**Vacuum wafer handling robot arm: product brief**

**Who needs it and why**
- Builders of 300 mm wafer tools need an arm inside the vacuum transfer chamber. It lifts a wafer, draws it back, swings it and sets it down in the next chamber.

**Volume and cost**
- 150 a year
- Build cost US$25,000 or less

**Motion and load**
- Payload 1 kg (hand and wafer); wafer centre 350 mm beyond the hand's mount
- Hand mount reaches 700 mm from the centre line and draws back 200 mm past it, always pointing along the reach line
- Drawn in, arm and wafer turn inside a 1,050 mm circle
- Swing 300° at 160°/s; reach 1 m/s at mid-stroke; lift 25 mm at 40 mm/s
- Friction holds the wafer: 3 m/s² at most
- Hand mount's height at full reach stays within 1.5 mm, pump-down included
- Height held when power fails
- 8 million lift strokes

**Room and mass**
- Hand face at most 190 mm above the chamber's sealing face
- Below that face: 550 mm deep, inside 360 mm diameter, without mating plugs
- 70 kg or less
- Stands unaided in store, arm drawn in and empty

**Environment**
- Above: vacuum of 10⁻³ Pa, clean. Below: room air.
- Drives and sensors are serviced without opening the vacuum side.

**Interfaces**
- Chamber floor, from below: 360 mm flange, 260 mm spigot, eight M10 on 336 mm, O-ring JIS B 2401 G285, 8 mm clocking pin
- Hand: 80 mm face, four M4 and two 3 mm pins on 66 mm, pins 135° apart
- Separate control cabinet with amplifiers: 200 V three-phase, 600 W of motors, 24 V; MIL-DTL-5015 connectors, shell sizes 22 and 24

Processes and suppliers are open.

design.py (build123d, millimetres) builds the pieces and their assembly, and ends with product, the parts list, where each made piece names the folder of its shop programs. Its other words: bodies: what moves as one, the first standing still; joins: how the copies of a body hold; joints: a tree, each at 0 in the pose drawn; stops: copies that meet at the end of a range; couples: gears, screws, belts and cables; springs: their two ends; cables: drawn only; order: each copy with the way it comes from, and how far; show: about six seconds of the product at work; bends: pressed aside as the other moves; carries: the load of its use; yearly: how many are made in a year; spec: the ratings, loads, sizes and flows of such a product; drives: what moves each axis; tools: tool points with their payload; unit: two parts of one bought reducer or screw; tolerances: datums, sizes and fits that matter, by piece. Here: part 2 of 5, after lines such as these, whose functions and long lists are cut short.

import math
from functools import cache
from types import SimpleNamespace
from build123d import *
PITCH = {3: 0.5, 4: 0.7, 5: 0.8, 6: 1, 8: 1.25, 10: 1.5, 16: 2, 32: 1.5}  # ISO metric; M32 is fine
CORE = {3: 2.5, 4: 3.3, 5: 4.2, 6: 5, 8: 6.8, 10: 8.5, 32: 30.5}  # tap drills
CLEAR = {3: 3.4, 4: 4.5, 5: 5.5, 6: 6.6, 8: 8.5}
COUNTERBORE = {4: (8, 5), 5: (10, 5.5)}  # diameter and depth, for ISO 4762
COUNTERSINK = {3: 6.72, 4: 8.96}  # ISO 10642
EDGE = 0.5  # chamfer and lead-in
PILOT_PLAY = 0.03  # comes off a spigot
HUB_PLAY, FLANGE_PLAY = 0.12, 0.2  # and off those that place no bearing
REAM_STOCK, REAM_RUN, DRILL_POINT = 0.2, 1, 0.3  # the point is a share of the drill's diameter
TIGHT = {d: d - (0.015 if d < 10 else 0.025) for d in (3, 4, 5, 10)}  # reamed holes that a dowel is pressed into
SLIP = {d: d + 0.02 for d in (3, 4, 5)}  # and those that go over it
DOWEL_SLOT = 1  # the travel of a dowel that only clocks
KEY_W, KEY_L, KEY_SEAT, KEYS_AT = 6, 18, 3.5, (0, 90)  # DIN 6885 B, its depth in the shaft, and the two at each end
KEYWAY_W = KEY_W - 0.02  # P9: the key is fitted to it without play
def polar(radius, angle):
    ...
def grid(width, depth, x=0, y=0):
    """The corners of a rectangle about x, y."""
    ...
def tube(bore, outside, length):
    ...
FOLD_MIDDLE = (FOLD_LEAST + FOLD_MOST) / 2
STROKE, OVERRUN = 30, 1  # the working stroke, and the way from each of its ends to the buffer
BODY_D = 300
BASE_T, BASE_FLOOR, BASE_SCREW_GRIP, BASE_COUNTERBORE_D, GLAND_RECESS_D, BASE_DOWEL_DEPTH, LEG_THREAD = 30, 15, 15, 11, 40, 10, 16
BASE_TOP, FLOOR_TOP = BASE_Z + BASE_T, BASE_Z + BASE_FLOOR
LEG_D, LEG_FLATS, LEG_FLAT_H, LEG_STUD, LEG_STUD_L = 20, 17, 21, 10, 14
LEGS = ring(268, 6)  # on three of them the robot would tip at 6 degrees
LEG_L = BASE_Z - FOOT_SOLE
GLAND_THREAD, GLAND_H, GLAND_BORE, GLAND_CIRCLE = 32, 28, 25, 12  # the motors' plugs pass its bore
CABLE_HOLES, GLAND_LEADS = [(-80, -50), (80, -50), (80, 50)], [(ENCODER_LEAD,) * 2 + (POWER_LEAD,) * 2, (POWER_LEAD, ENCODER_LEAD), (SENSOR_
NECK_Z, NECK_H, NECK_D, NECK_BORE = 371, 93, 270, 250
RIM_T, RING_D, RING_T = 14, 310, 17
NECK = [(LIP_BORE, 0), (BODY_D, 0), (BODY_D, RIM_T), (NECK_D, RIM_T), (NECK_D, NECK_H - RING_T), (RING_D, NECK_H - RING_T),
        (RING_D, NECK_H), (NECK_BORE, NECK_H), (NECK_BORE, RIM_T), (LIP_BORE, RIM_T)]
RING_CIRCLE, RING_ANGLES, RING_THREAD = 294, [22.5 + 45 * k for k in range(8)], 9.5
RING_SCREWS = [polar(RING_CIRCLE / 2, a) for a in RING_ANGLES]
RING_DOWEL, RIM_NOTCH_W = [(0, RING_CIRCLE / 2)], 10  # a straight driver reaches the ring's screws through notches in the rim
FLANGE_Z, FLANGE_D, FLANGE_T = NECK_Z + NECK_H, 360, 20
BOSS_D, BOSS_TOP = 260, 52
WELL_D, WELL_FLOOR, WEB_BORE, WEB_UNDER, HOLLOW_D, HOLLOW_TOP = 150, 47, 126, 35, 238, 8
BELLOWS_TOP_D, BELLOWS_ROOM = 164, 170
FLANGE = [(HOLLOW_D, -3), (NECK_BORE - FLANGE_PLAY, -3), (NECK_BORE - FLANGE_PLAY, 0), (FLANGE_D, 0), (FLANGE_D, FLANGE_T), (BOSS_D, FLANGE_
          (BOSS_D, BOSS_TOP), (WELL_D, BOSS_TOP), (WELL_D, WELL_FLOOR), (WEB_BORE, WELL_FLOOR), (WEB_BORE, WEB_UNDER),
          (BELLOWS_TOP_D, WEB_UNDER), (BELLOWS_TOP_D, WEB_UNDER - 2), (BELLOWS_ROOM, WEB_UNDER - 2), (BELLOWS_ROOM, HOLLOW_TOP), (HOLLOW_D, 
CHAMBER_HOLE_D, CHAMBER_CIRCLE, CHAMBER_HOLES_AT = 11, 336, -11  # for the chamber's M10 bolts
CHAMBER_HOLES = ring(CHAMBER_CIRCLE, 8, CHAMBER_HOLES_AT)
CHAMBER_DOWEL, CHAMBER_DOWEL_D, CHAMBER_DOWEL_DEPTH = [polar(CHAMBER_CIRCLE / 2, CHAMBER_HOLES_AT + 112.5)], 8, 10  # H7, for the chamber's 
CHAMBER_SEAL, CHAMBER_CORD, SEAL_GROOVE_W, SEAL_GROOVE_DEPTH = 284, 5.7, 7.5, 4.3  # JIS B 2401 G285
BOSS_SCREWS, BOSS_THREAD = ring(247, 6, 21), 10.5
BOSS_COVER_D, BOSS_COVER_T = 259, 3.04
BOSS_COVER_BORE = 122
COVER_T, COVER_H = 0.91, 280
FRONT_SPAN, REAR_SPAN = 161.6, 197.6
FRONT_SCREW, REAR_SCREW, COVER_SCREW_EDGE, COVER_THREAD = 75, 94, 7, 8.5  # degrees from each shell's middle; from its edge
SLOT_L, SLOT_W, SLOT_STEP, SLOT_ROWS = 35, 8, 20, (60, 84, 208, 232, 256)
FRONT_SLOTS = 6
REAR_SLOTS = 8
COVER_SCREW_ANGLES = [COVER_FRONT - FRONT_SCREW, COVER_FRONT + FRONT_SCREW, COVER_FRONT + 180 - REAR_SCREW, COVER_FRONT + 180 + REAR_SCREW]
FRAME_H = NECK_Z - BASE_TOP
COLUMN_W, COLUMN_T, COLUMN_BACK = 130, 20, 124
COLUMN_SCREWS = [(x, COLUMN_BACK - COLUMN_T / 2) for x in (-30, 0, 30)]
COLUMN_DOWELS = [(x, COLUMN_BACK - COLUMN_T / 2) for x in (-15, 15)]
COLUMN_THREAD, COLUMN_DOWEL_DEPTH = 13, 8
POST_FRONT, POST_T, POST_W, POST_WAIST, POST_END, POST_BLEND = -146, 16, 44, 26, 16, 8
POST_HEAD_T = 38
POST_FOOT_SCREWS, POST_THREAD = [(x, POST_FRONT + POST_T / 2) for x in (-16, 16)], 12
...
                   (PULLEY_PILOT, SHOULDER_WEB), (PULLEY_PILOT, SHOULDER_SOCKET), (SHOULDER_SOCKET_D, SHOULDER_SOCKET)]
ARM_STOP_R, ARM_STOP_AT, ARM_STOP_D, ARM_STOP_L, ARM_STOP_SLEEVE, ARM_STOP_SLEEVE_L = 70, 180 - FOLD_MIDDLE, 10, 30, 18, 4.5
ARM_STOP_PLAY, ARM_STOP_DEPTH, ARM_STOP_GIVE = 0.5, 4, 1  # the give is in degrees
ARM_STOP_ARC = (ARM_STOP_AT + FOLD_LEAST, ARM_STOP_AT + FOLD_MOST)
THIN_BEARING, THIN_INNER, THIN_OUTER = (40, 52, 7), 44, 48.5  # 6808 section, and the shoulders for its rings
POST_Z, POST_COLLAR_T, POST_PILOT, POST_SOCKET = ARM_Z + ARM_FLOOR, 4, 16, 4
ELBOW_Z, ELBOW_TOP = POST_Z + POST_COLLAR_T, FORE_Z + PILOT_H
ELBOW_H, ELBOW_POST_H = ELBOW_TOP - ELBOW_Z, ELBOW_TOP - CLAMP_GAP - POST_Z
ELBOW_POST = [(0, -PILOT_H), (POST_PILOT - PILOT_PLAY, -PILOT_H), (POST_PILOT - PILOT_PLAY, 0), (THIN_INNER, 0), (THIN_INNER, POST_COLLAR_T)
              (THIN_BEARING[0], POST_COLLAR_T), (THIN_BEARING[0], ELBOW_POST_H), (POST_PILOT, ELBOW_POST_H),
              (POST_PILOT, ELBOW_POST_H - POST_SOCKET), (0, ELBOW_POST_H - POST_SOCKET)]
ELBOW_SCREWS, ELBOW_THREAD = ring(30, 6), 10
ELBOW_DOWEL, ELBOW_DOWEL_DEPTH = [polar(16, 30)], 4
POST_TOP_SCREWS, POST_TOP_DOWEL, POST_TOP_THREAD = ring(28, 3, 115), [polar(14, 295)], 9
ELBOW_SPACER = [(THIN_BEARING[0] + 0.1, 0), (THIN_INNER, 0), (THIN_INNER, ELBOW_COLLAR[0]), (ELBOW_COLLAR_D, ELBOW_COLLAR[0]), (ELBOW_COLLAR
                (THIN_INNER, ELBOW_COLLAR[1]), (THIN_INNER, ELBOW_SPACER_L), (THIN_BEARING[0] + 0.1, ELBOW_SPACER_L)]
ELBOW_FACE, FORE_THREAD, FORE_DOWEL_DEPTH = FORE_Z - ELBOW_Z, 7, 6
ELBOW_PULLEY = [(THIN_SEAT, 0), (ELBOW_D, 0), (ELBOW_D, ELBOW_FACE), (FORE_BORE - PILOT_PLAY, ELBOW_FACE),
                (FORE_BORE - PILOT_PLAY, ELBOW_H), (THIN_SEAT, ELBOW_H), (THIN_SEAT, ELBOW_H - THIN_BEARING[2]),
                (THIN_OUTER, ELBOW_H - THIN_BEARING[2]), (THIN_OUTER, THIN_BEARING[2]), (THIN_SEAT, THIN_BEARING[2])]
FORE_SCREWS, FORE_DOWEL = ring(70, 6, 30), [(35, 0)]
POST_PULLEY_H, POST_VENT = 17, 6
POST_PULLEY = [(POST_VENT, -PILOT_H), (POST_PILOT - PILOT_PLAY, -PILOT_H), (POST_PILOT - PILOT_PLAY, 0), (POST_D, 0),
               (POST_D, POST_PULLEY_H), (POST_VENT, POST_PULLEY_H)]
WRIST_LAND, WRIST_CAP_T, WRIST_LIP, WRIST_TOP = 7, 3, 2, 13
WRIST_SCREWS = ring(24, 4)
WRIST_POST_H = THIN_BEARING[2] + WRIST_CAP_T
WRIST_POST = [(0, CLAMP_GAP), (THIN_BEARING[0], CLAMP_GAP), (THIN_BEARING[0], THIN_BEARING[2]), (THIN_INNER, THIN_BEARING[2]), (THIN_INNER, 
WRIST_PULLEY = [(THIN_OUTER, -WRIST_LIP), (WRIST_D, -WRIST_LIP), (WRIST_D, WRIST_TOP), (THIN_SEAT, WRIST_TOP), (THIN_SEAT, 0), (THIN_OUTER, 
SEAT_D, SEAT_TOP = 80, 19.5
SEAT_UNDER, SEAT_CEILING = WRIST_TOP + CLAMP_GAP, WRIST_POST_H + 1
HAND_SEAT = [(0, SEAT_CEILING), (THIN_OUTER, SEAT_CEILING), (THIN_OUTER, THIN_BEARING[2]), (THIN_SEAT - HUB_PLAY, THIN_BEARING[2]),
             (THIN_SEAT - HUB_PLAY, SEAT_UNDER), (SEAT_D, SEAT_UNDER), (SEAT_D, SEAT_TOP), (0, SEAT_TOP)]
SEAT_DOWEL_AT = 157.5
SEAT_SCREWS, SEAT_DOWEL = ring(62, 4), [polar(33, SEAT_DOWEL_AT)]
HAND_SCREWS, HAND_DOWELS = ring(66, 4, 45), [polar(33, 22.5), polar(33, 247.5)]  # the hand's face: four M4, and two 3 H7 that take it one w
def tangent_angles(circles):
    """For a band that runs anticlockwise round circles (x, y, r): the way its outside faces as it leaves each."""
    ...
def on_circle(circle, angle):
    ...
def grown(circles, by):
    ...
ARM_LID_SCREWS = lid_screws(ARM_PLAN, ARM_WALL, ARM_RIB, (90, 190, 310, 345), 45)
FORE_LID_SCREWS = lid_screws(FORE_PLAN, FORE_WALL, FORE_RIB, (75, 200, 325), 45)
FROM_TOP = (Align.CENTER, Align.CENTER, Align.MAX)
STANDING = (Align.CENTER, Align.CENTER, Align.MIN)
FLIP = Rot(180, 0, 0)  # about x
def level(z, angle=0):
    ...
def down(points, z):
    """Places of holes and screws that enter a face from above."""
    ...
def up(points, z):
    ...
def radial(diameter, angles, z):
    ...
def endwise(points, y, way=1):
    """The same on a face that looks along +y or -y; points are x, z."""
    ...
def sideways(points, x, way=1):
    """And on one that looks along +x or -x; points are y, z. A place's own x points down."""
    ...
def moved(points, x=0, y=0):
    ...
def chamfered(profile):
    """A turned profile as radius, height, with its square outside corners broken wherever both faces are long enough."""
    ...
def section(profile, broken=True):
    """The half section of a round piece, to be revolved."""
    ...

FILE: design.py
def wrap(circles, z=0):
    """The outline that a taut band takes round circles."""
    leaves = tangent_angles(circles)
    with BuildSketch(Plane.XY.offset(z)) as outline:
        with BuildLine():
            for k, circle in enumerate(circles):
                start, turn = leaves[k - 1], (leaves[k] - leaves[k - 1]) % 360
                ThreePointArc(*(on_circle(circle, start + turn * f) for f in (0, 0.5, 1)))
                Line(on_circle(circle, leaves[k]), on_circle(circles[(k + 1) % len(circles)], leaves[k]))
        make_face()
    return outline.sketch


def drill(places, diameter, depth):
    with Locations(*places):
        Cylinder(diameter / 2, depth, align=FROM_TOP, mode=Mode.SUBTRACT)


def tap_blind(places, size, depth):
    drill(places, size, depth)
    drill(places, CORE[size], depth + 3 * PITCH[size])


def ream_blind(places, diameter, depth):
    drill(places, diameter, depth)
    drill(places, round(diameter) - REAM_STOCK, depth + REAM_RUN)


def counterbore(places, size, depth):
    drill(places, CLEAR[size], depth)
    drill(places, *COUNTERBORE[size])


def cone(places, diameter, depth):
    with Locations(*places):
        Cone(diameter / 2 - depth, diameter / 2, depth, align=FROM_TOP, mode=Mode.SUBTRACT)


def countersink(places, size, depth):
    drill(places, CLEAR[size], depth)
    cone(places, COUNTERSINK[size], (COUNTERSINK[size] - CLEAR[size]) / 2)


def lead_in(places, diameter):
    cone(places, diameter + 2 * EDGE, EDGE)


def slots(points, width, travel, turned=0):
    with BuildSketch() as plan:
        with Locations(*points):
            SlotCenterToCenter(travel, width, rotation=turned)
    return plan.sketch


def dowel_slot(points, size=5, turned=0):
    return slots(points, SLIP[size], DOWEL_SLOT, turned)


CENTRE = [(0, 0)]


# ---------------------------------------------------------------- frame pieces
def seal_groove():
    with BuildSketch(Plane.XY.offset(FLANGE_T)) as groove:
        Circle(CHAMBER_SEAL / 2 + SEAL_GROOVE_W)
        Circle(CHAMBER_SEAL / 2, mode=Mode.SUBTRACT)
    return groove.sketch


def make_mounting_flange():
    with BuildPart() as flange:
        revolve(section(FLANGE), Axis.Z)
        extrude(seal_groove(), -SEAL_GROOVE_DEPTH, mode=Mode.SUBTRACT)
        drill(down(CHAMBER_HOLES, FLANGE_T), CHAMBER_HOLE_D, FLANGE_T)
        drill(down(BELLOWS_TOP_SCREWS, WELL_FLOOR), CLEAR[4], WELL_FLOOR)
        tap_blind(down(BOSS_SCREWS, BOSS_TOP), 5, BOSS_THREAD)
        ream_blind(down(CHAMBER_DOWEL, FLANGE_T), CHAMBER_DOWEL_D, CHAMBER_DOWEL_DEPTH)
        tap_blind(up(RING_SCREWS, 0), 5, RING_THREAD)
        ream_blind(up(RING_DOWEL, 0), TIGHT[5], DOWEL_DEPTH)
    return flange.part


def boss_cover_plan():
    with BuildSketch() as plan:
        Circle(BOSS_COVER_D / 2)
        Circle(BOSS_COVER_BORE / 2, mode=Mode.SUBTRACT)
        with Locations(*BOSS_SCREWS):
            Circle(CLEAR[5] / 2, mode=Mode.SUBTRACT)
    return plan.sketch


def make_boss_cover():
    with BuildPart() as cover:
        extrude(boss_cover_plan(), BOSS_COVER_T)
    return cover.part


BASE_COVER_HOLES, NECK_COVER_HOLES = (radial(BODY_D, COVER_SCREW_ANGLES, z) for z in (COVER_SCREW_EDGE, RIM_T - COVER_SCREW_EDGE))


def rim_notches():
    with BuildSketch() as plan:
        with Locations(*[Location(polar((RING_CIRCLE + RIM_NOTCH_W) / 2, a), a) for a in RING_ANGLES]):
            SlotCenterToCenter(RIM_NOTCH_W, RIM_NOTCH_W)
    return plan.sketch


def ring_slot():
    return Pos(0, 0, NECK_H) * dowel_slot(RING_DOWEL, turned=90)


def make_neck():
    with BuildPart() as neck:
        revolve(section(NECK), Axis.Z)
        drill(down(RING_SCREWS, NECK_H), CLEAR[5], RING_T)
        extrude(ring_slot(), -DOWEL_DEPTH, mode=Mode.SUBTRACT)
        extrude(rim_notches(), RIM_T, mode=Mode.SUBTRACT)
        drill(down(COLUMN_SCREWS + POST_HEAD_SCREWS, RIM_T), CLEAR[6], RIM_T)
        drill(down(COLUMN_DOWELS[:1], RIM_T), SLIP[5], RIM_T)
        extrude(dowel_slot(COLUMN_DOWELS[1:]), RIM_T, mode=Mode.SUBTRACT)
        tap_blind(NECK_COVER_HOLES, 4, COVER_THREAD)
    return neck.part


BASE = tube(HOLDER_HOLE, BODY_D, BASE_T)
BASE_BOX_SCREWS = moved(BOX_SCREWS, BOX_X)


def base_slot():
    return Pos(0, 0, BASE_T) * dowel_slot(COLUMN_DOWELS[1:])


def make_base_plate():
    with BuildPart() as plate:
        revolve(section(BASE), Axis.Z)
        extrude(wrap(BASE_POCKET, BASE_FLOOR), BASE_T, mode=Mode.SUBTRACT)
        drill(down(CABLE_HOLES, BASE_T), GLAND_RECESS_D, BASE_T - BASE_FLOOR)
        extrude(base_slot(), -BASE_DOWEL_DEPTH, mode=Mode.SUBTRACT)
        ream_blind(down(COLUMN_DOWELS[:1], BASE_T), SLIP[5], BASE_DOWEL_DEPTH)
        for points, diameter in ((CABLE_HOLES, GLAND_THREAD), (LIFT_STANDOFFS + HOLDER_SCREWS, 5), (COLUMN_SCREWS, CLEAR[6]), (POST_FOOT_SCREWS, CLEAR[5])):
            drill(up(points, 0), diameter, BASE_T)
        drill(up(COLUMN_SCREWS + POST_FOOT_SCREWS, 0), BASE_COUNTERBORE_D, BASE_T - BASE_SCREW_GRIP)
        tap_blind(up(LEGS, 0), LEG_STUD, LEG_THREAD)
        tap_blind(up(BASE_BOX_SCREWS, 0), 4, BOX_THREAD)
        tap_blind(BASE_COVER_HOLES, 4, COVER_THREAD)
    return plate.part


def make_bearing_holder():
    with BuildPart() as holder:
        revolve(section(HOLDER), Axis.Z)
        drill(up(SCREW_BEARING_SCREWS, 0), 6, BASE_FLOOR)
        drill(up(HOLDER_SCREWS, -HOLDER_T), CLEAR[5], HOLDER_T)
    return holder.part


def windows(points, z, turned=0):
    with BuildSketch(Plane.XY.offset(z)) as plan:
        with Locations(*points):
            RectangleRounded(*SENSOR_WINDOW, SENSOR_WINDOW_R, rotation=turned)
    return plan.sketch


COLUMN_STOP, COLUMN_SENSOR = [(0, STOP_Z - BASE_TOP)], [(0, LIFT_SENSOR_Z - BASE_TOP)]
COLUMN_CLIP = sideways([(LOWER_DECK_Z + DECK_T / 2 + STROKE / 2 - BASE_TOP, COLUMN_T - COLUMN_CLIP_IN)], COLUMN_W / 2)


def column_ends(points):
    """The same holes in both ends of the column."""
    across = [(x, COLUMN_BACK - y) for x, y in points]
    return endwise(across, 0, -1) + endwise(across, FRAME_H)


def column_plan():
    with BuildSketch() as plan:
        Rectangle(COLUMN_W, FRAME_H, align=(Align.CENTER, Align.MIN))
    return plan.sketch


def rail_seats():
    """Open at both ends of the column."""
    with BuildSketch(Plane.XY.offset(COLUMN_T)) as plan:
        with Locations(*[(x, FRAME_H / 2) for x in RAIL_SEATS_X]):
            SlotCenterToCenter(FRAME_H + RAIL_W, RAIL_SEAT_W, rotation=90)
    return plan.sketch


def make_rail_column():
    with BuildPart() as column:
        extrude(column_plan(), COLUMN_T)
        extrude(rail_seats(), -RAIL_SEAT, mode=Mode.SUBTRACT)
        extrude(windows(COLUMN_SENSOR, 0), COLUMN_T, mode=Mode.SUBTRACT)
        drill(down(COLUMN_RAIL_SCREWS, COLUMN_T), CLEAR[5], COLUMN_T)
        drill(down(COLUMN_ACCESS, COLUMN_T), ACCESS_D, COLUMN_T)
        drill(down(COLUMN_STOP, COLUMN_T), STOP_PILOT, COLUMN_T)
        lead_in(down(COLUMN_STOP, COLUMN_T), STOP_PILOT)
        tap_blind(down(COLUMN_SENSOR_SCREWS, COLUMN_T), 3, SENSOR_THREAD)
        tap_blind(COLUMN_CLIP, 3, CLIP_THREAD)
        tap_blind(column_ends(COLUMN_SCREWS), 6, COLUMN_THREAD)
        ream_blind(column_ends(COLUMN_DOWELS), TIGHT[5], COLUMN_DOWEL_DEPTH)
    return column.part


def make_lift_stop_pin():
    return plain_turned(STOP_PIN)


def post_plan():
    with BuildSketch() as plan:
        Rectangle(POST_W, FRAME_H, align=(Align.CENTER, Align.MIN))
        with Locations(*[(side * (POST_WAIST + POST_W) / 2, FRAME_H / 2) for side in (-1, 1)]):
            RectangleRounded(POST_W, FRAME_H - 2 * POST_END, POST_BLEND, mode=Mode.SUBTRACT)
    return plan.sketch


POST_FOOT_HOLES = endwise([(x, y - POST_FRONT) for x, y in POST_FOOT_SCREWS], 0, -1)
POST_HEAD_HOLES = endwise([(x, y - POST_FRONT) for x, y in POST_HEAD_SCREWS], FRAME_H)
BRACKET_CLIP_Z = (UPPER_DECK_Z - STANDOFF_L - MOTOR_PLATE_T / 2 - BRACKET_CLIP[0][1], LOWER_DECK_Z - MOTOR_PLATE_T / 2 + BRACKET_CLIP[0][1])
POST_CLIPS = [sideways([(z + STROKE / 2 - BASE_TOP, POST_T - POST_CLIP_IN)], side * POST_WAIST / 2, side)[0] for z, side in zip(BRACKET_CLIP_Z, (1, -1))]


def post_head():
    with BuildSketch(Plane.XY.offset(POST_T)) as plan:
        with Locations((0, FRAME_H - POST_END / 2)):
            Rectangle(POST_W, POST_END)
    return plan.sketch


def make_front_post():
    with BuildPart() as post:
        extrude(post_plan(), POST_T)
        extrude(post_head(), POST_HEAD_T - POST_T)
        tap_blind(POST_FOOT_HOLES, 5, POST_THREAD)
        drill(POST_HEAD_HOLES, 6, POST_END)
        tap_blind(POST_CLIPS, 3, CLIP_THREAD)
    return post.part


def slot_angles(count):
    return [(k - (count - 1) / 2) * SLOT_STEP for k in range(count)]


COVER_SCREW_HEIGHTS = (COVER_SCREW_EDGE, COVER_H - COVER_SCREW_EDGE)


def cover_shell(span, slots, screws):
    """A rolled shell that faces +x."""
    with BuildPart() as shell:
        with BuildSketch():
            with BuildLine():
                inside, outside = (Spline(*[polar(r, span * (k / 40 - 0.5)) for k in range(41)]) for r in (BODY_D / 2, BODY_D / 2 + COVER_T))
                Line(inside @ 0, outside @ 0)
                Line(inside @ 1, outside @ 1)
            make_face()
        extrude(amount=COVER_H)
        with BuildSketch(*[Plane(place) for z in SLOT_ROWS for place in radial(BODY_D, slot_angles(slots), z)]):
            SlotOverall(SLOT_L, SLOT_W, rotation=90)
        extrude(amount=3, both=True, mode=Mode.SUBTRACT)
        drill([place for z in COVER_SCREW_HEIGHTS for place in radial(BODY_D + 4, (-screws, screws), z)], CLEAR[4], 4)
    return shell.part


def make_front_cover():
    return cover_shell(FRONT_SPAN, FRONT_SLOTS, FRONT_SCREW)


def make_rear_cover():
    return cover_shell(REAR_SPAN, REAR_SLOTS, REAR_SCREW)


def socket_screws(socket):
    return grid(socket["holes"], socket["holes"], socket["x"], PANEL_Z)


SOCKET_SCREWS = socket_screws(POWER_SOCKET) + socket_screws(SIGNAL_SOCKET)
PANEL_HOLES = [([(s["x"], PANEL_Z)], s["shell"] + 0.5) for s in (POWER_SOCKET, SIGNAL_SOCKET)] + [(SOCKET_SCREWS, CLINCH_HOLE), ([EARTH_AT], 4)]
BOARD_STANDOFFS = moved(BOARD_SCREWS, *BOARD_AT)
BOX_OUTER_BEND = BOX_BEND + BOX_T
BOX_END_W, BOX_END_H = BOX_W - 2 * (BOX_T + BOX_CORNER_GAP), BOX_H - 1
HATCH_FACE = Location(Plane((-BOX_L / 2, 0, HATCH_Z), (0, -1, 0), (-1, 0, 0)))


def bend(plane, centre, quarter):
    """The section of a right-angled bend of the box; quarter: the signs of the side that it bulges to."""
    with BuildSketch(plane) as arc:
        with Locations(centre):
            Circle(BOX_OUTER_BEND)
            Circle(BOX_BEND, mode=Mode.SUBTRACT)
            Rectangle(BOX_OUTER_BEND, BOX_OUTER_BEND, align=tuple(Align.MIN if s > 0 else Align.MAX for s in quarter), mode=Mode.INTERSECT)
    return arc.sketch


def hatch_cutouts():
    with BuildSketch() as plan:
        RectangleRounded(*HATCH_OPENING, HATCH_CORNER)
        with Locations(*HATCH_SCREWS):
            Circle(CLINCH_HOLE / 2)
    return plan.sketch


def make_connector_box():
    r = BOX_OUTER_BEND
    with BuildPart() as box:
        Box(BOX_L - 2 * r, BOX_W - 2 * r, BOX_T, align=STANDING)
        for side in (-1, 1):
            extrude(bend(Plane.YZ, (side * (BOX_W / 2 - r), r), (side, -1)), BOX_L / 2 - r, both=True)
            extrude(bend(Plane.XZ, (side * (BOX_L / 2 - r), r), (side, -1)), BOX_W / 2 - r, both=True)
            with Locations((side * (BOX_L - BOX_T) / 2, 0, r)):
                Box(BOX_T, BOX_END_W, BOX_END_H - r, align=STANDING)
            with Locations((0, side * (BOX_W - BOX_T) / 2, r)):
                Box(BOX_L, BOX_T, BOX_WALL_H - r, align=STANDING)
                Box(BOX_TAB_L, BOX_T, BOX_H - 2 * r, align=STANDING)
            extrude(bend(Plane.YZ, (side * (BOX_W / 2 + BOX_BEND), BOX_H - r), (-side, 1)), BOX_TAB_L / 2, both=True)
            with Locations((0, side * (BOX_W + BOX_BEND + BOX_TAB_W) / 2, BOX_H)):
                Box(BOX_TAB_L, BOX_TAB_W - BOX_BEND, BOX_T, align=FROM_TOP)
        drill(down(BOX_SCREWS, BOX_H), CLEAR[4], BOX_T)
        drill(up(BOARD_STANDOFFS, 0), CLINCH_HOLE, BOX_T)
        for points, diameter in PANEL_HOLES:
            drill(endwise(points, BOX_W / 2), diameter, BOX_T)
        extrude(HATCH_FACE * hatch_cutouts(), -BOX_T, mode=Mode.SUBTRACT)
    return box.part


def hatch_plan():
    with BuildSketch() as plan:
        RectangleRounded(*HATCH, HATCH_CORNER)
        with Locations(*HATCH_SCREWS):
            Circle(CLEAR[3] / 2, mode=Mode.SUBTRACT)
    return plan.sketch


def make_box_hatch():
    with BuildPart() as hatch:
        extrude(hatch_plan(), BOX_T)
    return hatch.part


def make_junction_board():
    with BuildPart() as board:
        with BuildSketch():
            RectangleRounded(BOARD_L, BOARD_W, BOARD_CORNER)
            with Locations(*BOARD_SCREWS):
                Circle(BOARD_HOLE / 2, mode=Mode.SUBTRACT)
            with Locations(*moved(CELL_HOLES, *CELL_AT)):
                Circle(CELL_HOLE / 2, mode=Mode.SUBTRACT)
        extrude(amount=BOARD_T)
    return board.part


def make_leg():
    with BuildPart() as leg:
        revolve(section(LEG), Axis.Z)
        with Locations(*[(side * (LEG_FLATS + LEG_D) / 2, 0, LEG_L) for side in (-1, 1)]):
            Box(LEG_D, LEG_D, LEG_FLAT_H, align=FROM_TOP, mode=Mode.SUBTRACT)
    return leg.part


def plain_turned(profile):
    with BuildPart() as piece:
        revolve(section(profile), Axis.Z)
    return piece.part


def make_screw_collar():
    return plain_turned(SCREW_COLLAR)


# ---------------------------------------------------------------- spindle pieces
def make_seal_housing():
    with BuildPart() as housing:
        revolve(section(HOUSING), Axis.Z)
        drill(up(PILLARS, 0), 8, HOUSING_FLANGE_T)
        ream_blind(up(PILLARS, 0), PILLAR_PILOT, HOUSING_SOCKET)
        with Locations(*up(PILLARS, HOUSING_SOCKET + REAM_RUN)):
            Cone(0, (PILLAR_PILOT - REAM_STOCK) / 2, DRILL_POINT * (PILLAR_PILOT - REAM_STOCK), align=FROM_TOP, mode=Mode.SUBTRACT)
        drill(up(BELLOWS_FOOT_SCREWS, 0), 5, HOUSING_FLANGE_T)
        tap_blind(down(MAIN_RETAINER_SCREWS, HOUSING_H), 4, RETAINER_THREAD)
    return housing.part


def make_outer_shaft():
    with BuildPart() as shaft:
        revolve(section(OUTER_SHAFT), Axis.Z)
        drill(down(HUB_SCREWS, OUTER_FACE), 5, OUTER_FLANGE_T)
        drill(down(HUB_DOWEL, OUTER_FACE), TIGHT[5], OUTER_FLANGE_T)
        tap_blind(down(SHAFT_RETAINER_SCREWS, OUTER_H), 3, RETAINER_THREAD)
        tap_blind(up(OUTER_END_SCREWS, 0), 5, OUTER_END_THREAD)
        ream_blind(up(OUTER_END_DOWEL, 0), TIGHT[5], DOWEL_DEPTH)
    return shaft.part


INNER_CENTRE_D = 8.8  # for the lathe's centres


def key_seats(angle):
    """Open to both ends of the inner shaft."""
    with BuildSketch(Plane.YZ.offset(KEY_FLOOR)) as seats:
        with Locations((0, 0), (0, INNER_H)):
            SlotCenterToCenter(2 * KEY_L, KEYWAY_W, rotation=90)
    return level(0, angle) * seats.sketch


def keyways(z):
    """In a hub's bore; each runs out round behind its key."""
    with BuildSketch(Plane.XY.offset(z)) as plan:
        with Locations(*[Location(polar(KEY_FLOOR + KEY_W / 2, a), a) for a in KEYS_AT]):
            SlotCenterToCenter(KEY_W, KEYWAY_W)
    return plan.sketch


def make_inner_shaft():
    with BuildPart() as shaft:
        revolve(section(INNER_SHAFT), Axis.Z)
        for angle in KEYS_AT:
            extrude(key_seats(angle), KEY_SEAT, mode=Mode.SUBTRACT)
        tap_blind(down(CENTRE, INNER_H), 8, INNER_END_THREAD)
        cone(up(CENTRE, 0) + down(CENTRE, INNER_H), INNER_CENTRE_D, INNER_CENTRE_D / 2)
    return shaft.part


def make_main_inner_spacer():
    return plain_turned(MAIN_INNER_SPACER)

def make_main_outer_spacer():
    return plain_turned(MAIN_OUTER_SPACER)


def make_main_distance_ring():
    return plain_turned(MAIN_DISTANCE_RING)


def make_shaft_inner_spacer():
    return plain_turned(SHAFT_INNER_SPACER)


def make_shaft_outer_spacer():
    return plain_turned(SHAFT_OUTER_SPACER)


def make_shaft_distance_ring():
    return plain_turned(SHAFT_DISTANCE_RING)


def make_seal_sleeve():
    return plain_turned(SEAL_SLEEVE)


def make_main_seal_pole():
    return plain_turned(MAIN_POLE)


def make_shaft_seal_pole():
    return plain_turned(SHAFT_POLE)


def seal_retainer(profile, screws, size):
    with BuildPart() as retainer:
        revolve(section(profile), Axis.Z)
        countersink(down(screws, RETAINER_T), size, RETAINER_T)
    return retainer.part


def make_main_seal_retainer():
    return seal_retainer(MAIN_RETAINER, MAIN_RETAINER_SCREWS, 4)


def make_shaft_seal_retainer():
    return seal_retainer(SHAFT_RETAINER, SHAFT_RETAINER_SCREWS, 3)


# ---------------------------------------------------------------- carriage pieces
def vane_notch(angle):
    """The home mark that the slotted sensor reads."""
    return slots([polar(VANE_NOTCH_R + VANE_NOTCH / 2, angle)], VANE_NOTCH, VANE_NOTCH, angle)


def vaned_flange(profile, mark):
    with BuildPart() as flange:
        revolve(section(profile), Axis.Z)
        extrude(vane_notch(mark), DRIVE_RIM_T, mode=Mode.SUBTRACT)
        drill(down(REDUCER_OUT_SCREWS, DRIVE_RIM_T), 4, DRIVE_RIM_T)
    return flange.part


def make_outer_drive_flange():
    with BuildPart() as flange:
        add(vaned_flange(OUTER_DRIVE_FLANGE, OUTER_MARK))
        drill(down(OUTER_END_DOWEL, OUTER_FLOOR), SLIP[5], DRIVE_WEB)
        drill(down(OUTER_END_SCREWS, OUTER_FLOOR), CLEAR[5], DRIVE_WEB)
    return flange.part


def coupling_slot():
    return dowel_slot(COUPLING_DOWELS[1:], 5, COUPLING_AT)


def make_output_ring():
    with BuildPart() as output:
        add(vaned_flange(OUTPUT_RING, INNER_MARK))
        drill(down(COUPLING_SCREWS, DRIVE_RIM_T), 4, DRIVE_RIM_T)
        drill(down(COUPLING_DOWELS[:1], DRIVE_RIM_T), SLIP[5], DRIVE_RIM_T)
        extrude(coupling_slot(), DRIVE_RIM_T, mode=Mode.SUBTRACT)
    return output.part


def spacer_plan():
    """Half a ring, notched for the coupling's screws and dowel."""
    notch_l = REDUCER_D - COUPLING_DOWEL_CIRCLE
    with BuildSketch() as plan:
        Circle(REDUCER_D / 2)
        Circle(SPACER_BORE / 2, mode=Mode.SUBTRACT)
        with PolarLocations((COUPLING_DOWEL_CIRCLE + notch_l) / 2, COUPLING_PLACES, COUPLING_AT):
            SlotCenterToCenter(notch_l, SPACER_NOTCH, mode=Mode.SUBTRACT)
        with Locations((SPACER_GAP / 2, 0)):
            Rectangle(REDUCER_D, 2 * REDUCER_D, align=(Align.MIN, Align.CENTER), mode=Mode.INTERSECT)
    return plan.sketch


def make_coupling_spacer():
    with BuildPart() as spacer:
        extrude(spacer_plan(), SPACER_T)
    return spacer.part


def diaphragm_recess():
    with BuildSketch(Plane.XY.offset(DIAPHRAGM_T)) as plan:
        Circle(REDUCER_PILOT / 2)
        Circle(INNER_HUB_D / 2, mode=Mode.SUBTRACT)
    return plan.sketch


KEY_SCREW_HOLES, KEY_SCREW_DEPTH = radial(INNER_HUB_D, KEYS_AT, KEY_SCREW_Z), INNER_HUB_D / 2 - KEY_FLOOR - KEY_W


def make_inner_drive_flange():
    with BuildPart() as flange:
        revolve(section(INNER_DRIVE_FLANGE), Axis.Z)
        extrude(diaphragm_recess(), COUPLING_RIM_T, mode=Mode.SUBTRACT)
        extrude(keyways(0), KEY_L, mode=Mode.SUBTRACT)
        drill(KEY_SCREW_HOLES, 4, KEY_SCREW_DEPTH)
        drill(down(COUPLING_SCREWS, COUPLING_RIM_T), CLEAR[4], COUPLING_RIM_T)
        drill(down(COUPLING_DOWELS, COUPLING_RIM_T), TIGHT[5], COUPLING_RIM_T)
    return flange.part


def make_clamp_ring():
    with BuildPart() as clamp:
        revolve(section(CLAMP_RING), Axis.Z)
        drill(down(REDUCER_CASE_SCREWS, CLAMP_RING_T), CLEAR[4], CLAMP_RING_T)
    return clamp.part


def flex_plate_plan():
    """Four arms reach the pillars; their holes let the reducer find the shaft's centre before the pillars are tightened."""
    with BuildSketch() as plan:
        for x, y in PILLARS:
            add(wrap([(0, 0, FLEX_HUB_R), (x, y, FLEX_TIP_R)]))
        fillet(plan.vertices().sort_by_distance((0, 0, 0))[:len(PILLARS)], FLEX_BLEND)
        for points, diameter in ((CENTRE, REDUCER_CASE_PILOT + FLANGE_PLAY), (REDUCER_CASE_SCREWS, CLEAR[4]), (PILLARS, FLEX_HOLE)):
            with Locations(*points):
                Circle(diameter / 2, mode=Mode.SUBTRACT)
    return plan.sketch


def make_flex_plate():
    with BuildPart() as plate:
        extrude(flex_plate_plan(), FLEX_T)
    return plate.part


def deck_plan(ears):
    """A square, notched for the motors that pass it; the two upper decks have ears for their own motors."""
    with BuildSketch() as plan:
        Rectangle(DECK_W, DECK_W)
        with Locations((0, -DECK_W / 2)):
            Trapezoid(NOTCH_W + 2 * NOTCH_DEPTH, NOTCH_DEPTH, 45, align=(Align.CENTER, Align.MIN), mode=Mode.SUBTRACT)
        with Locations(Location((-DECK_W / 2, 0), -90)):
            Trapezoid(NOTCH_W + 2 * NOTCH_DEPTH, NOTCH_DEPTH, 45, align=(Align.CENTER, Align.MIN), mode=Mode.SUBTRACT)
        if ears:
            Rectangle(EAR_TO, EAR_W, align=(Align.MIN, Align.CENTER))
            with Locations((BAY_FROM, 0)):
                Rectangle(EAR_TO, BAY_W, align=(Align.MIN, Align.CENTER), mode=Mode.SUBTRACT)
        fillet(plan.vertices(), DECK_CORNER)
    return plan.sketch


DECK_EDGE_HOLES, DECK_DOWEL_HOLES = (endwise([(x, DECK_T / 2) for x in row], DECK_W / 2) for row in (DECK_EDGE_SCREWS, DECK_DOWELS))
DECK_BAR_HOLES = sideways(moved(BAR_SCREWS, BAR_Y, DECK_T / 2), NOTCH_DEPTH - DECK_W / 2, -1)
EAR_CLIP = endwise([(EAR_CLIP_X, DECK_T / 2)], EAR_W / 2)


def make_spindle_deck():
    with BuildPart() as deck:
        extrude(deck_plan(ears=True), DECK_T)
        for points, diameter in ((CENTRE, SPINDLE_DECK_BORE), (PILLARS, PILLAR_PILOT), (EAR_SCREWS, 5)):
            drill(down(points, DECK_T), diameter, DECK_T)
        tap_blind(DECK_EDGE_HOLES, 5, DECK_EDGE_THREAD)
        ream_blind(DECK_DOWEL_HOLES, TIGHT[5], DOWEL_DEPTH)
        tap_blind(DECK_BAR_HOLES, 3, BAR_THREAD)
    return deck.part


def make_reducer_deck():
    with BuildPart() as deck:
        extrude(deck_plan(ears=True), DECK_T)
        for points, diameter in ((CENTRE, REDUCER_CASE_PILOT), (REDUCER_CASE_SCREWS, CLEAR[4]), (PILLARS, PILLAR_PILOT), (EAR_SCREWS, 5)):
            drill(down(points, DECK_T), diameter, DECK_T)
        lead_in(down(CENTRE, DECK_T) + up(CENTRE, 0), REDUCER_CASE_PILOT)
        tap_blind(DECK_EDGE_HOLES, 5, DECK_EDGE_THREAD)
        tap_blind(EAR_CLIP, 3, CLIP_THREAD)
    return deck.part


def make_nut_deck():
    with BuildPart() as deck:
        extrude(deck_plan(ears=False), NUT_DECK_T)
        drill(down(CENTRE, NUT_DECK_T), NUT_RECESS_D, NUT_DECK_T - DECK_T)
        for points, diameter in ((CENTRE, NUT_D), (NUT_SCREWS, 5), (PILLARS, PILLAR_PILOT)):
            drill(down(points, NUT_DECK_T), diameter, NUT_DECK_T)
        lead_in(down(CENTRE, DECK_T), NUT_D)
        tap_blind(DECK_EDGE_HOLES, 5, DECK_EDGE_THREAD)
    return deck.part


def pillar_profile(length, spigot, stud):
    body, pilot = PILLAR_AF + 4, PILLAR_PILOT - PILOT_PLAY
    return [(0, PILLAR_SOCKET), (PILLAR_PILOT, PILLAR_SOCKET), (PILLAR_PILOT, 0), (body, 0), (body, length), (pilot, length),
            *stud_profile(pilot, length + spigot, 8, stud)[2:]]


def pillar(length, spigot, stud):
    with BuildPart() as piece:
        revolve(section(pillar_profile(length, spigot, stud)), Axis.Z)
        with BuildSketch():
            RegularPolygon(PILLAR_AF / 2, 6, major_radius=False)
        extrude(amount=length + spigot + stud, mode=Mode.INTERSECT)
        tap_blind(up(CENTRE, 0), 8, PILLAR_THREAD)
    return piece.part


def make_upper_pillar():
    return pillar(*UPPER_PILLAR)


def make_middle_pillar():
    return pillar(*MIDDLE_PILLAR)


def make_lower_pillar():
    return pillar(*LOWER_PILLAR)


def motor_plate_slots():
    """The plate is moved in these to tension its belt."""
    return slots(MOTOR_PLATE_SCREWS, CLEAR[5], TENSION_TRAVEL)


def motor_plate_plan():
    with BuildSketch() as plan:
        RectangleRounded(MOTOR_PLATE_L, MOTOR_PLATE_W, 4)
    return plan.sketch


MOTOR_PLATE_EDGE_HOLES = endwise(moved(BRACKET_SCREWS, y=MOTOR_PLATE_T / 2), MOTOR_PLATE_W / 2)


def make_motor_plate():
    with BuildPart() as plate:
        extrude(motor_plate_plan(), MOTOR_PLATE_T)
        extrude(motor_plate_slots(), MOTOR_PLATE_T, mode=Mode.SUBTRACT)
        drill(up(CENTRE, 0), MOTOR_PILOT, MOTOR_PLATE_T)
        lead_in(up(CENTRE, 0), MOTOR_PILOT)
        drill(up(MOTOR_SCREWS, 0), 5, MOTOR_PLATE_T)
        tap_blind(MOTOR_PLATE_EDGE_HOLES, 3, CLIP_THREAD)
    return plate.part


def bracket_plan():
    with BuildSketch() as plan:
        with Locations(BRACKET_AT):
            RectangleRounded(*BRACKET, BRACKET_CORNER)
        with Locations(*BRACKET_SCREWS):
            Circle(CLEAR[3] / 2, mode=Mode.SUBTRACT)
    return plan.sketch


def make_lead_bracket():
    with BuildPart() as bracket:
        extrude(bracket_plan(), BRACKET_T)
        drill(down(BRACKET_CLIP, BRACKET_T), 3, BRACKET_T)
    return bracket.part


def bar_plan():
    (_, upper), (_, lower) = BAR_SENSORS
    with BuildSketch() as plan:
        with Locations((0, (upper + lower) / 2)):
            RectangleRounded(BAR_W, upper - lower + 2 * BAR_END, BRACKET_CORNER)
        add(windows(BAR_SENSORS, 0, 90), mode=Mode.SUBTRACT)
        with Locations((BAR_W / 2, (DECK_T + BAR_NOTCH_H) / 2)):
            RectangleRounded(2 * BAR_NOTCH, BAR_NOTCH_H, BAR_NOTCH_R, mode=Mode.SUBTRACT)
    return plan.sketch


def make_sensor_bar():
    with BuildPart() as bar:
        extrude(bar_plan(), BAR_T)
        drill(down(BAR_SENSOR_SCREWS, BAR_T), 3, BAR_T)
        countersink(down(BAR_SCREWS, BAR_T), 3, BAR_T)
    return bar.part


def carriage_plate_plan():
    with BuildSketch() as plan:
        Rectangle(PLATE_W, PLATE_H, align=(Align.CENTER, Align.MIN))
        fillet(plan.vertices(), DECK_CORNER)
    return plan.sketch


def stop_slot():
    with BuildSketch() as plan:
        with Locations(STOP_SLOT_AT):
            SlotOverall(STOP_SLOT_L, STOP_SLOT_W, rotation=90)
    return plan.sketch


PLATE_FLAG = [(0, LIFT_SENSOR_Z - NUT_DECK_Z)]


def make_carriage_plate():
    with BuildPart() as plate:
        extrude(carriage_plate_plan(), PLATE_T)
        extrude(stop_slot(), PLATE_T, mode=Mode.SUBTRACT)
        counterbore(down(PLATE_BLOCK_SCREWS, PLATE_T), 4, PLATE_T)
        drill(down(PLATE_DECK_SCREWS, PLATE_T), CLEAR[5], PLATE_T)
        drill(down(PLATE_DECK_DOWELS[:1], PLATE_T), SLIP[5], PLATE_T)
        extrude(dowel_slot(PLATE_DECK_DOWELS[1:]), PLATE_T, mode=Mode.SUBTRACT)
        drill(down(PLATE_BLOCK_PINS, PLATE_T), TIGHT[BLOCK_PIN_D], PLATE_T)
        drill(down(PLATE_FLAG, PLATE_T), TIGHT[FLAG_D], PLATE_T)
        drill(down(PLATE_LOCKS, PLATE_T), ACCESS_D, PLATE_T)
    return plate.part


# ---------------------------------------------------------------- arm pieces
def make_shoulder_hub():
    with BuildPart() as hub:
        revolve(section(HUB), Axis.Z)
        counterbore(down(HUB_SCREWS, HUB_H), 5, HUB_H)
        for points, diameter in ((ARM_SCREWS, 5), (HUB_DOWEL, SLIP[5]), (ARM_DOWEL, TIGHT[5])):
            drill(down(points, HUB_H), diameter, HUB_H)
    return hub.part


def link_pocket(plan, wall, rib, z):
    with BuildSketch(Plane.XY.offset(z)) as pocket:
        add(wrap(grown(plan, -wall)))
        with Locations(((rib[0] + rib[1]) / 2, 0)):
            SlotOverall(rib[1] - rib[0], rib[2], mode=Mode.SUBTRACT)
    return pocket.sketch


def arc_slot(radius, start, end, width, z):
    with BuildSketch(Plane.XY.offset(z)) as groove:
        with BuildLine(mode=Mode.PRIVATE):
            track = CenterArc((0, 0), radius, start, end - start)
        SlotArc(track, width)
    return groove.sketch


def stop_groove():
    return arc_slot(ARM_STOP_R, *ARM_STOP_ARC, ARM_STOP_SLEEVE + 2 * ARM_STOP_PLAY, ARM_FLOOR)


def stop_pin_slot():
    return arc_slot(ARM_STOP_R, ARM_STOP_ARC[0] - ARM_STOP_GIVE, ARM_STOP_ARC[1] + ARM_STOP_GIVE, ARM_STOP_D + 2 * ARM_STOP_PLAY, ARM_FLOOR)


LINK_END = [(LINK, 0)]
VENT = endwise([(0, VENT_Z)], -SHOULDER_R, -1)


def make_upper_arm():
    with BuildPart() as arm:
        extrude(wrap(ARM_PLAN), ARM_H)
        extrude(link_pocket(ARM_PLAN, ARM_WALL, ARM_RIB, ARM_FLOOR), ARM_H, mode=Mode.SUBTRACT)
        extrude(stop_groove(), -ARM_STOP_DEPTH, mode=Mode.SUBTRACT)
        extrude(stop_pin_slot(), -ARM_FLOOR, mode=Mode.SUBTRACT)
        drill(up(CENTRE, 0), ARM_BORE, ARM_FLOOR)
        lead_in(up(CENTRE, 0), ARM_BORE)
        counterbore(down(ARM_SCREWS, ARM_FLOOR), 5, ARM_FLOOR)
        drill(down(TRANSIT_THREADS + STORE_LOCK, ARM_FLOOR), 5, ARM_FLOOR)
        extrude(dowel_slot(ARM_DOWEL), ARM_FLOOR, mode=Mode.SUBTRACT)
        drill(down(ARM_VENTS, ARM_FLOOR), LINK_VENT_D, ARM_FLOOR)
        drill(down(LINK_END, ARM_FLOOR), POST_PILOT, PILOT_H + EDGE)
        lead_in(down(LINK_END, ARM_FLOOR), POST_PILOT)
        counterbore(up(moved(ELBOW_SCREWS, LINK), 0), 5, ARM_FLOOR)
        ream_blind(down(moved(ELBOW_DOWEL, LINK), ARM_FLOOR), TIGHT[3], ELBOW_DOWEL_DEPTH)
        tap_blind(down(ARM_LID_SCREWS, ARM_H), 3, LID_THREAD)
        drill(VENT, VENT_D, ARM_WALL)
        extrude(arc_slot(*ARM_LINE, ARM_LINE_SAW, ARM_LINE_Z), ARM_LINE_W / 2, both=True, mode=Mode.SUBTRACT)
    return arm.part


def wrist_land():
    with BuildSketch(Plane.XY.offset(FORE_FLOOR)) as land:
        with Locations(*LINK_END):
            Circle(THIN_INNER / 2)
    return land.sketch


def make_forearm():
    with BuildPart() as arm:
        extrude(wrap(FORE_PLAN), FORE_H)
        extrude(link_pocket(FORE_PLAN, FORE_WALL, FORE_RIB, FORE_FLOOR), FORE_H, mode=Mode.SUBTRACT)
        extrude(wrist_land(), WRIST_LAND - FORE_FLOOR)
        drill(up(CENTRE, 0), FORE_BORE, FORE_FLOOR)
        lead_in(up(CENTRE, 0), FORE_BORE)
        countersink(down(FORE_SCREWS, FORE_FLOOR), 4, FORE_FLOOR)
        extrude(dowel_slot(FORE_DOWEL, 4), FORE_FLOOR, mode=Mode.SUBTRACT)
        drill(down(FORE_VENTS, FORE_FLOOR), LINK_VENT_D, FORE_FLOOR)
        drill(down(moved(WRIST_SCREWS, LINK), WRIST_LAND), 4, WRIST_LAND)
        drill(down(LINK_END, WRIST_LAND), TIGHT[4], WRIST_LAND)
        tap_blind(down(FORE_LID_SCREWS, FORE_H), 3, LID_THREAD)
    return arm.part


def lid_plan(plan, screws):
    with BuildSketch() as lid:
        add(wrap(plan))
        with Locations(*LINK_END):
            Circle(LID_WINDOW / 2, mode=Mode.SUBTRACT)
        with Locations(*screws):
            Circle(CLEAR[3] / 2, mode=Mode.SUBTRACT)
    return lid.sketch


def arm_lid_plan(side):
    """The part of the upper arm's lid before its seam (-1) or beyond it (1)."""
    with BuildSketch() as lid:
        add(lid_plan(ARM_PLAN, ARM_LID_SCREWS))
        with Locations(*STORE_LOCK):
            Circle(CLEAR[5] / 2, mode=Mode.SUBTRACT)
        with Locations((LID_SEAM + side * (LINK + LID_SEAM_GAP / 2), 0)):
            Rectangle(2 * LINK, LINK, mode=Mode.INTERSECT)
    return lid.sketch


def make_upper_arm_lid():
    with BuildPart() as lid:
        extrude(arm_lid_plan(-1), ARM_LID_T)
    return lid.part


def make_elbow_lid():
    with BuildPart() as lid:
        extrude(arm_lid_plan(1), ARM_LID_T)
    return lid.part


def make_forearm_lid():
    with BuildPart() as lid:
        extrude(lid_plan(FORE_PLAN, FORE_LID_SCREWS), FORE_LID_T)
    return lid.part


BOTH_BANDS = (Location(), FLIP)  # the upper band's anchors are the lower one's, turned over about the line of centres


def notch_places(middle):
    """middle: where the line of centres lies on the pulley in the middle of the reach, between the two bands."""
    return [middle * way * level(0, NOSE_AT + NOSE_TURN) for way in BOTH_BANDS]


def band_notch(drive):
    """The nose, the tab's room, and beyond the ear the room of the jack screw's head; all open outward, along +x."""
    out, step = drive.large / 2 + 3 * drive.corner, drive.tab_at - drive.corner
    floor, head_floor = drive.run - drive.screw - 0.1, drive.run - drive.screw - drive.corner
    with BuildSketch() as plan:
        with BuildLine():
            nose = CenterArc(drive.nose_centre, drive.nose - drive.t / 2, -NOSE_TURN, NOSE_TURN)
            lead = nose @ 0 - (nose % 0) * 2 * drive.corner
            Polyline(nose @ 1, ((nose @ 1).X, drive.tab_at), (out, drive.tab_at), (out, lead.Y - 3 * drive.corner), (lead.X, lead.Y - 3 * drive.corner), lead, nose @ 0)
        make_face()
        with Locations((floor, step)):
            RectangleRounded(out + drive.corner - floor, drive.ear_at - step, drive.corner, align=Align.MIN)
        with Locations((head_floor, drive.ear_at + drive.ear_t)):
            RectangleRounded(out - head_floor, drive.nose, drive.corner, align=Align.MIN)
    return plan.sketch


def jack_holes(drive, middle):
    return [place * endwise([(drive.run, -drive.step / 2)], drive.ear_at + drive.ear_t)[0] for place in notch_places(middle)]


def tab_holes(drive, middle):
    return [middle * way * place for way in BOTH_BANDS for place in radial(drive.small - drive.t, TAB_SCREWS_AT, -drive.step / 2)]


def cut_notches(drive, middle):
    for place in notch_places(middle):
        extrude(place * band_notch(drive), -2 * drive.step, mode=Mode.SUBTRACT)
    drill(jack_holes(drive, middle), CLEAR[drive.screw], drive.ear_t + drive.corner)


SHOULDER_MIDDLE, ELBOW_MIDDLE = level(ARM_BELT_Z - SHOULDER_PULLEY_Z, -FOLD_MIDDLE), level(ARM_BELT_Z - ELBOW_Z, -2 * FOLD_MIDDLE)
WRIST_MIDDLE, POST_MIDDLE = level(FORE_BELT_Z - FORE_Z - WRIST_LAND, 180 + FOLD_MIDDLE), level(FORE_BELT_Z - ELBOW_TOP, 180 + 2 * FOLD_MIDDLE)
ARM_STOP_PIN = [polar(ARM_STOP_R, ARM_STOP_AT)]


def make_pulley_hub():
    with BuildPart() as hub:
        revolve(section(PULLEY_HUB), Axis.Z)
        extrude(keyways(0), KEY_L, mode=Mode.SUBTRACT)
        tap_blind(down(PULLEY_SCREWS, PULLEY_HUB_H), 5, PULLEY_THREAD)
        drill(down(PULLEY_DOWEL, PULLEY_HUB_H), TIGHT[5], PULLEY_HUB_H)
    return hub.part


def pulley_slot():
    return dowel_slot(PULLEY_DOWEL, 5, PULLEY_DOWEL_AT)


def make_shoulder_pulley():
    with BuildPart() as pulley:
        revolve(section(SHOULDER_PULLEY), Axis.Z)
        drill(down(PULLEY_SCREWS, SHOULDER_WEB), CLEAR[5], SHOULDER_WEB)
        extrude(pulley_slot(), SHOULDER_WEB, mode=Mode.SUBTRACT)
        for points, diameter in ((DRIVER_HOLES, COUNTERBORE[5][0]), (TRANSIT_HOLES, CLEAR[5]), (ARM_STOP_PIN, TIGHT[ARM_STOP_D])):
            drill(down(points, SHOULDER_PULLEY_H), diameter, SHOULDER_PULLEY_H)
        drill(down(TRANSIT_HOLES, SHOULDER_PULLEY_H), COUNTERBORE[5][0], SHOULDER_PULLEY_H - TRANSIT_SEAT)
        cut_notches(ARM_BANDS, SHOULDER_MIDDLE)
    return pulley.part


def make_elbow_post():
    with BuildPart() as post:
        revolve(section(ELBOW_POST), Axis.Z)
        tap_blind(up(ELBOW_SCREWS, 0), 5, ELBOW_THREAD)
        ream_blind(up(ELBOW_DOWEL, 0), SLIP[3], ELBOW_DOWEL_DEPTH)
        tap_blind(down(POST_TOP_SCREWS, ELBOW_POST_H), 4, POST_TOP_THREAD)
        ream_blind(down(POST_TOP_DOWEL, ELBOW_POST_H), TIGHT[3], ELBOW_DOWEL_DEPTH)
    return post.part


def make_elbow_spacer():
    return plain_turned(ELBOW_SPACER)


def make_elbow_pulley():
    with BuildPart() as pulley:
        revolve(section(ELBOW_PULLEY), Axis.Z)
        tap_blind(down(FORE_SCREWS, ELBOW_FACE), 4, FORE_THREAD)
        ream_blind(down(FORE_DOWEL, ELBOW_FACE), TIGHT[4], FORE_DOWEL_DEPTH)
        tap_blind(tab_holes(ARM_BANDS, ELBOW_MIDDLE), ARM_BANDS.screw, ARM_BANDS.tab_thread)
    return pulley.part


def make_post_pulley():
    with BuildPart() as pulley:
        revolve(section(POST_PULLEY), Axis.Z)
        counterbore(down(POST_TOP_SCREWS, POST_PULLEY_H), 4, POST_PULLEY_H)
        ream_blind(up(POST_TOP_DOWEL, 0), SLIP[3], ELBOW_DOWEL_DEPTH)
        tap_blind(tab_holes(FORE_BANDS, POST_MIDDLE), FORE_BANDS.screw, FORE_BANDS.tab_thread)
    return pulley.part


def make_wrist_post():
    with BuildPart() as post:
        revolve(section(WRIST_POST), Axis.Z)
        countersink(down(WRIST_SCREWS, WRIST_POST_H), 4, WRIST_POST_H)
        drill(down(CENTRE, WRIST_POST_H), SLIP[4], WRIST_POST_H)
    return post.part

def make_wrist_pulley():
    with BuildPart() as pulley:
        revolve(section(WRIST_PULLEY), Axis.Z)
        drill(down(SEAT_SCREWS, WRIST_TOP), 3, WRIST_TOP + WRIST_LIP)
        drill(down(SEAT_DOWEL, WRIST_TOP), TIGHT[4], WRIST_TOP + WRIST_LIP)
        cut_notches(FORE_BANDS, WRIST_MIDDLE)
    return pulley.part


def make_hand_seat():
    with BuildPart() as seat:
        revolve(section(HAND_SEAT), Axis.Z)
        countersink(down(SEAT_SCREWS, SEAT_TOP), 3, SEAT_TOP - SEAT_UNDER)
        drill(down(HAND_SCREWS, SEAT_TOP), 4, SEAT_TOP - SEAT_UNDER)
        drill(down(HAND_DOWELS, SEAT_TOP), 3, SEAT_TOP - SEAT_UNDER)
        extrude(dowel_slot(SEAT_DOWEL, 4, SEAT_DOWEL_AT), SEAT_TOP, mode=Mode.SUBTRACT)
    return seat.part


# ---------------------------------------------------------------- bought parts
KEY = {3: 2.5, 4: 3, 5: 4, 6: 5, 8: 6}
CAP_HEAD = {3: 5.5, 4: 7, 5: 8.5, 6: 10, 8: 13}


def shank(size, length):
    tip = min(0.12 * size, 0.6)
    return [(0, -length), (size - 2 * tip, -length), (size, tip - length)]


def socket_screw(profile, key, depth):
    with BuildPart() as screw:
        revolve(section(profile, False), Axis.Z)
        with BuildSketch(Plane.XY.offset(profile[-1][1])):
            RegularPolygon(key / 2, 6, major_radius=False)
        extrude(amount=-depth, mode=Mode.SUBTRACT)
    return screw.part


@cache
def make_cap_screw(size, length):
    head = CAP_HEAD[size]
    return socket_screw(shank(size, length) + [(size, 0), (head, 0), (head, 0.9 * size), (0.9 * head, size), (0, size)], KEY[size], 0.55 * size)


@cache
def make_button_screw(size, length):
    dome = [(1.9 * size, 0), (1.9 * size, 0.08 * size), (1.72 * size, 0.22 * size), (1.3 * size, 0.42 * size), (0.8 * size, 0.55 * size), (0, 0.55 * size)]
    return socket_screw(shank(size, length) + [(size, 0)] + dome, {3: 2, 4: 2.5, 5: 3}[size], 0.35 * size)


@cache
def make_countersunk_screw(size, length):
    head = COUNTERSINK[size]
    return socket_screw(shank(size, length) + [(size, (size - head) / 2), (head, 0), (0, 0)], {3: 2, 4: 2.5}[size], 0.44 * size)


@cache
def make_shoulder_screw():
    shoulder, head, high = PILLAR_PILOT - PILOT_PLAY, 16, 7
    return socket_screw(shank(8, PILLAR_SCREW_L + PILLAR_SCREW_THREAD) + [(8, -PILLAR_SCREW_L), (shoulder, -PILLAR_SCREW_L), (shoulder, 0), (head, 0),
                                                                         (head, 0.9 * high), (0.9 * head, high), (0, high)], 5, 4.2)


@cache
def make_set_screw(length):
    return socket_screw(shank(4, length) + [(4, 0), (0, 0)], 2, 2.3)


@cache
def make_pan_screw(size, length):
    head, high = {3: (5.6, 2.4), 4: (8, 3.1)}[size]
    with BuildPart() as screw:
        revolve(section(shank(size, length) + [(size, 0), (head, 0), (head, 0.45 * high), (0.86 * head, 0.78 * high), (0.6 * head, high), (0, high)], False), Axis.Z)
        with BuildSketch(Plane.XY.offset(high)):
            Rectangle(size, 0.22 * size)
            Rectangle(0.22 * size, size)
        extrude(amount=-0.6 * high, mode=Mode.SUBTRACT)
    return screw.part


@cache
def make_vented(make_screw, size, length):
    """Drilled through, so that no air stays under its tip."""
    with BuildPart() as screw:
        add(make_screw(size, length))
        drill(down(CENTRE, size), 0.25 * size, length + size)
    return screw.part


def sharp_turned(profile):
    with BuildPart() as piece:
        revolve(section(profile, False), Axis.Z)
    return piece.part


@cache
def make_ring(bore, outside, length):
    """Washers, sleeves, ring magnets and clinch standoffs."""
    return sharp_turned(tube(bore, outside, length))


@cache
def make_seal_fluid(land):
    return sharp_turned(fluid_profile(land))


@cache
def make_dowel(d, length):
    return sharp_turned([(0, 0), (0.8 * d, 0), (d, 0.1 * d), (d, length - 0.1 * d), (0.8 * d, length), (0, length)])


@cache
def make_vented_dowel(d, length):
    """A flat lets the air out of a blind hole."""
    with BuildPart() as dowel:
        add(make_dowel(d, length))
        with Locations((0.48 * d, 0)):
            Box(d, d, length, align=(Align.MIN, Align.CENTER, Align.MIN), mode=Mode.SUBTRACT)
    return dowel.part


@cache
def make_pull_dowel(d, length):
    """Tapped M3 at its top, to be drawn out."""
    with BuildPart() as dowel:
        add(make_dowel(d, length))
        drill(down(CENTRE, length), 3, 6)
    return dowel.part


@cache
def make_key():
    with BuildPart() as key:
        Box(KEY_W, KEY_W, KEY_L, align=STANDING)
        chamfer(key.edges().filter_by(Axis.Z), 0.3)
    return key.part


@cache
def make_o_ring(bore, cord):
    with BuildPart() as o_ring:
        Torus((bore + cord) / 2, cord / 2)
    return o_ring.part


def make_nut(size, flats, height):
    with BuildPart() as nut:
        with BuildSketch():
            RegularPolygon(flats / 2, 6, major_radius=False)
            Circle(size / 2, mode=Mode.SUBTRACT)
        extrude(amount=height)
    return nut.part


def make_locknut(size, face, outside, height, notch):
    """A slotted bearing nut, with its face upward."""
    with BuildPart() as nut:
        revolve(section([(size, 0), (outside, 0), (outside, height - 2), (face, height), (size, height)], False), Axis.Z)
        with PolarLocations(outside / 2, 4):
            Box(0.8 * notch, notch, height, align=STANDING, mode=Mode.SUBTRACT)
    return nut.part


@cache
def make_bearing_ring(sizes, outer):
    """One ring of a ball bearing; the balls are drawn as a track that is part of the outer ring."""
    bore, outside, width = sizes
    middle, wall = (bore + outside) / 4, (outside - bore) / 2
    ball = min(0.27 * wall, 0.3 * width)
    with BuildPart() as race:
        with BuildSketch(Plane.XZ) as half:
            with Locations((outside / 2 if outer else bore / 2, 0)):
                Rectangle(0.3 * wall, width, align=(Align.MAX if outer else Align.MIN, Align.MIN))
            chamfer(half.vertices().group_by(Axis.X)[-1 if outer else 0], 0.3)
            with Locations((middle, width / 2)):
                Circle(ball + (0 if outer else 0.02), mode=Mode.ADD if outer else Mode.SUBTRACT)
        revolve(axis=Axis.Z)
    return race.part


def make_screw_bearing_ring(outer):
    """Two rows of balls, drawn as tracks on the outer ring, which is drilled for its screws."""
    bore, outside, width = SCREW_BEARING
    inside, outside = (SCREW_BEARING_GAP[1], outside) if outer else (bore, SCREW_BEARING_GAP[0])
    with BuildPart() as race:
        with BuildSketch(Plane.XZ):
            Polygon(*chamfered(tube(inside, outside, width)), align=None)
            with Locations(*[(sum(SCREW_BEARING_GAP) / 4, share * width) for share in (0.3, 0.7)]):
                Circle(2.7 + (0 if outer else 0.02), mode=Mode.ADD if outer else Mode.SUBTRACT)
        revolve(axis=Axis.Z)
        if outer:
            drill(up(SCREW_BEARING_SCREWS, 0), SCREW_BEARING_HOLE, width)
    return race.part


@cache
def make_bellows_flange(top):
    """The weld flanges of the bellows, each with its sealing face at z = 0 and its body below."""
    outside, thickness = (BELLOWS_TOP_D - 0.05, BELLOWS_TOP_T) if top else (HOUSING_FLANGE_D, BELLOWS_FOOT_T)
    groove = BELLOWS_SEAL + 2 * BELLOWS_GROOVE_W
    with BuildPart() as flange:
        revolve(section([(BELLOWS_BORE, -thickness), (outside, -thickness), (outside, 0), (groove, 0), (groove, -BELLOWS_GROOVE_DEPTH),
                         (BELLOWS_SEAL, -BELLOWS_GROOVE_DEPTH), (BELLOWS_SEAL, 0), (BELLOWS_BORE, 0)]), Axis.Z)
        drill(down(BELLOWS_TOP_SCREWS if top else BELLOWS_FOOT_SCREWS, 0), 4 if top else CLEAR[5], 10)
    return flange.part
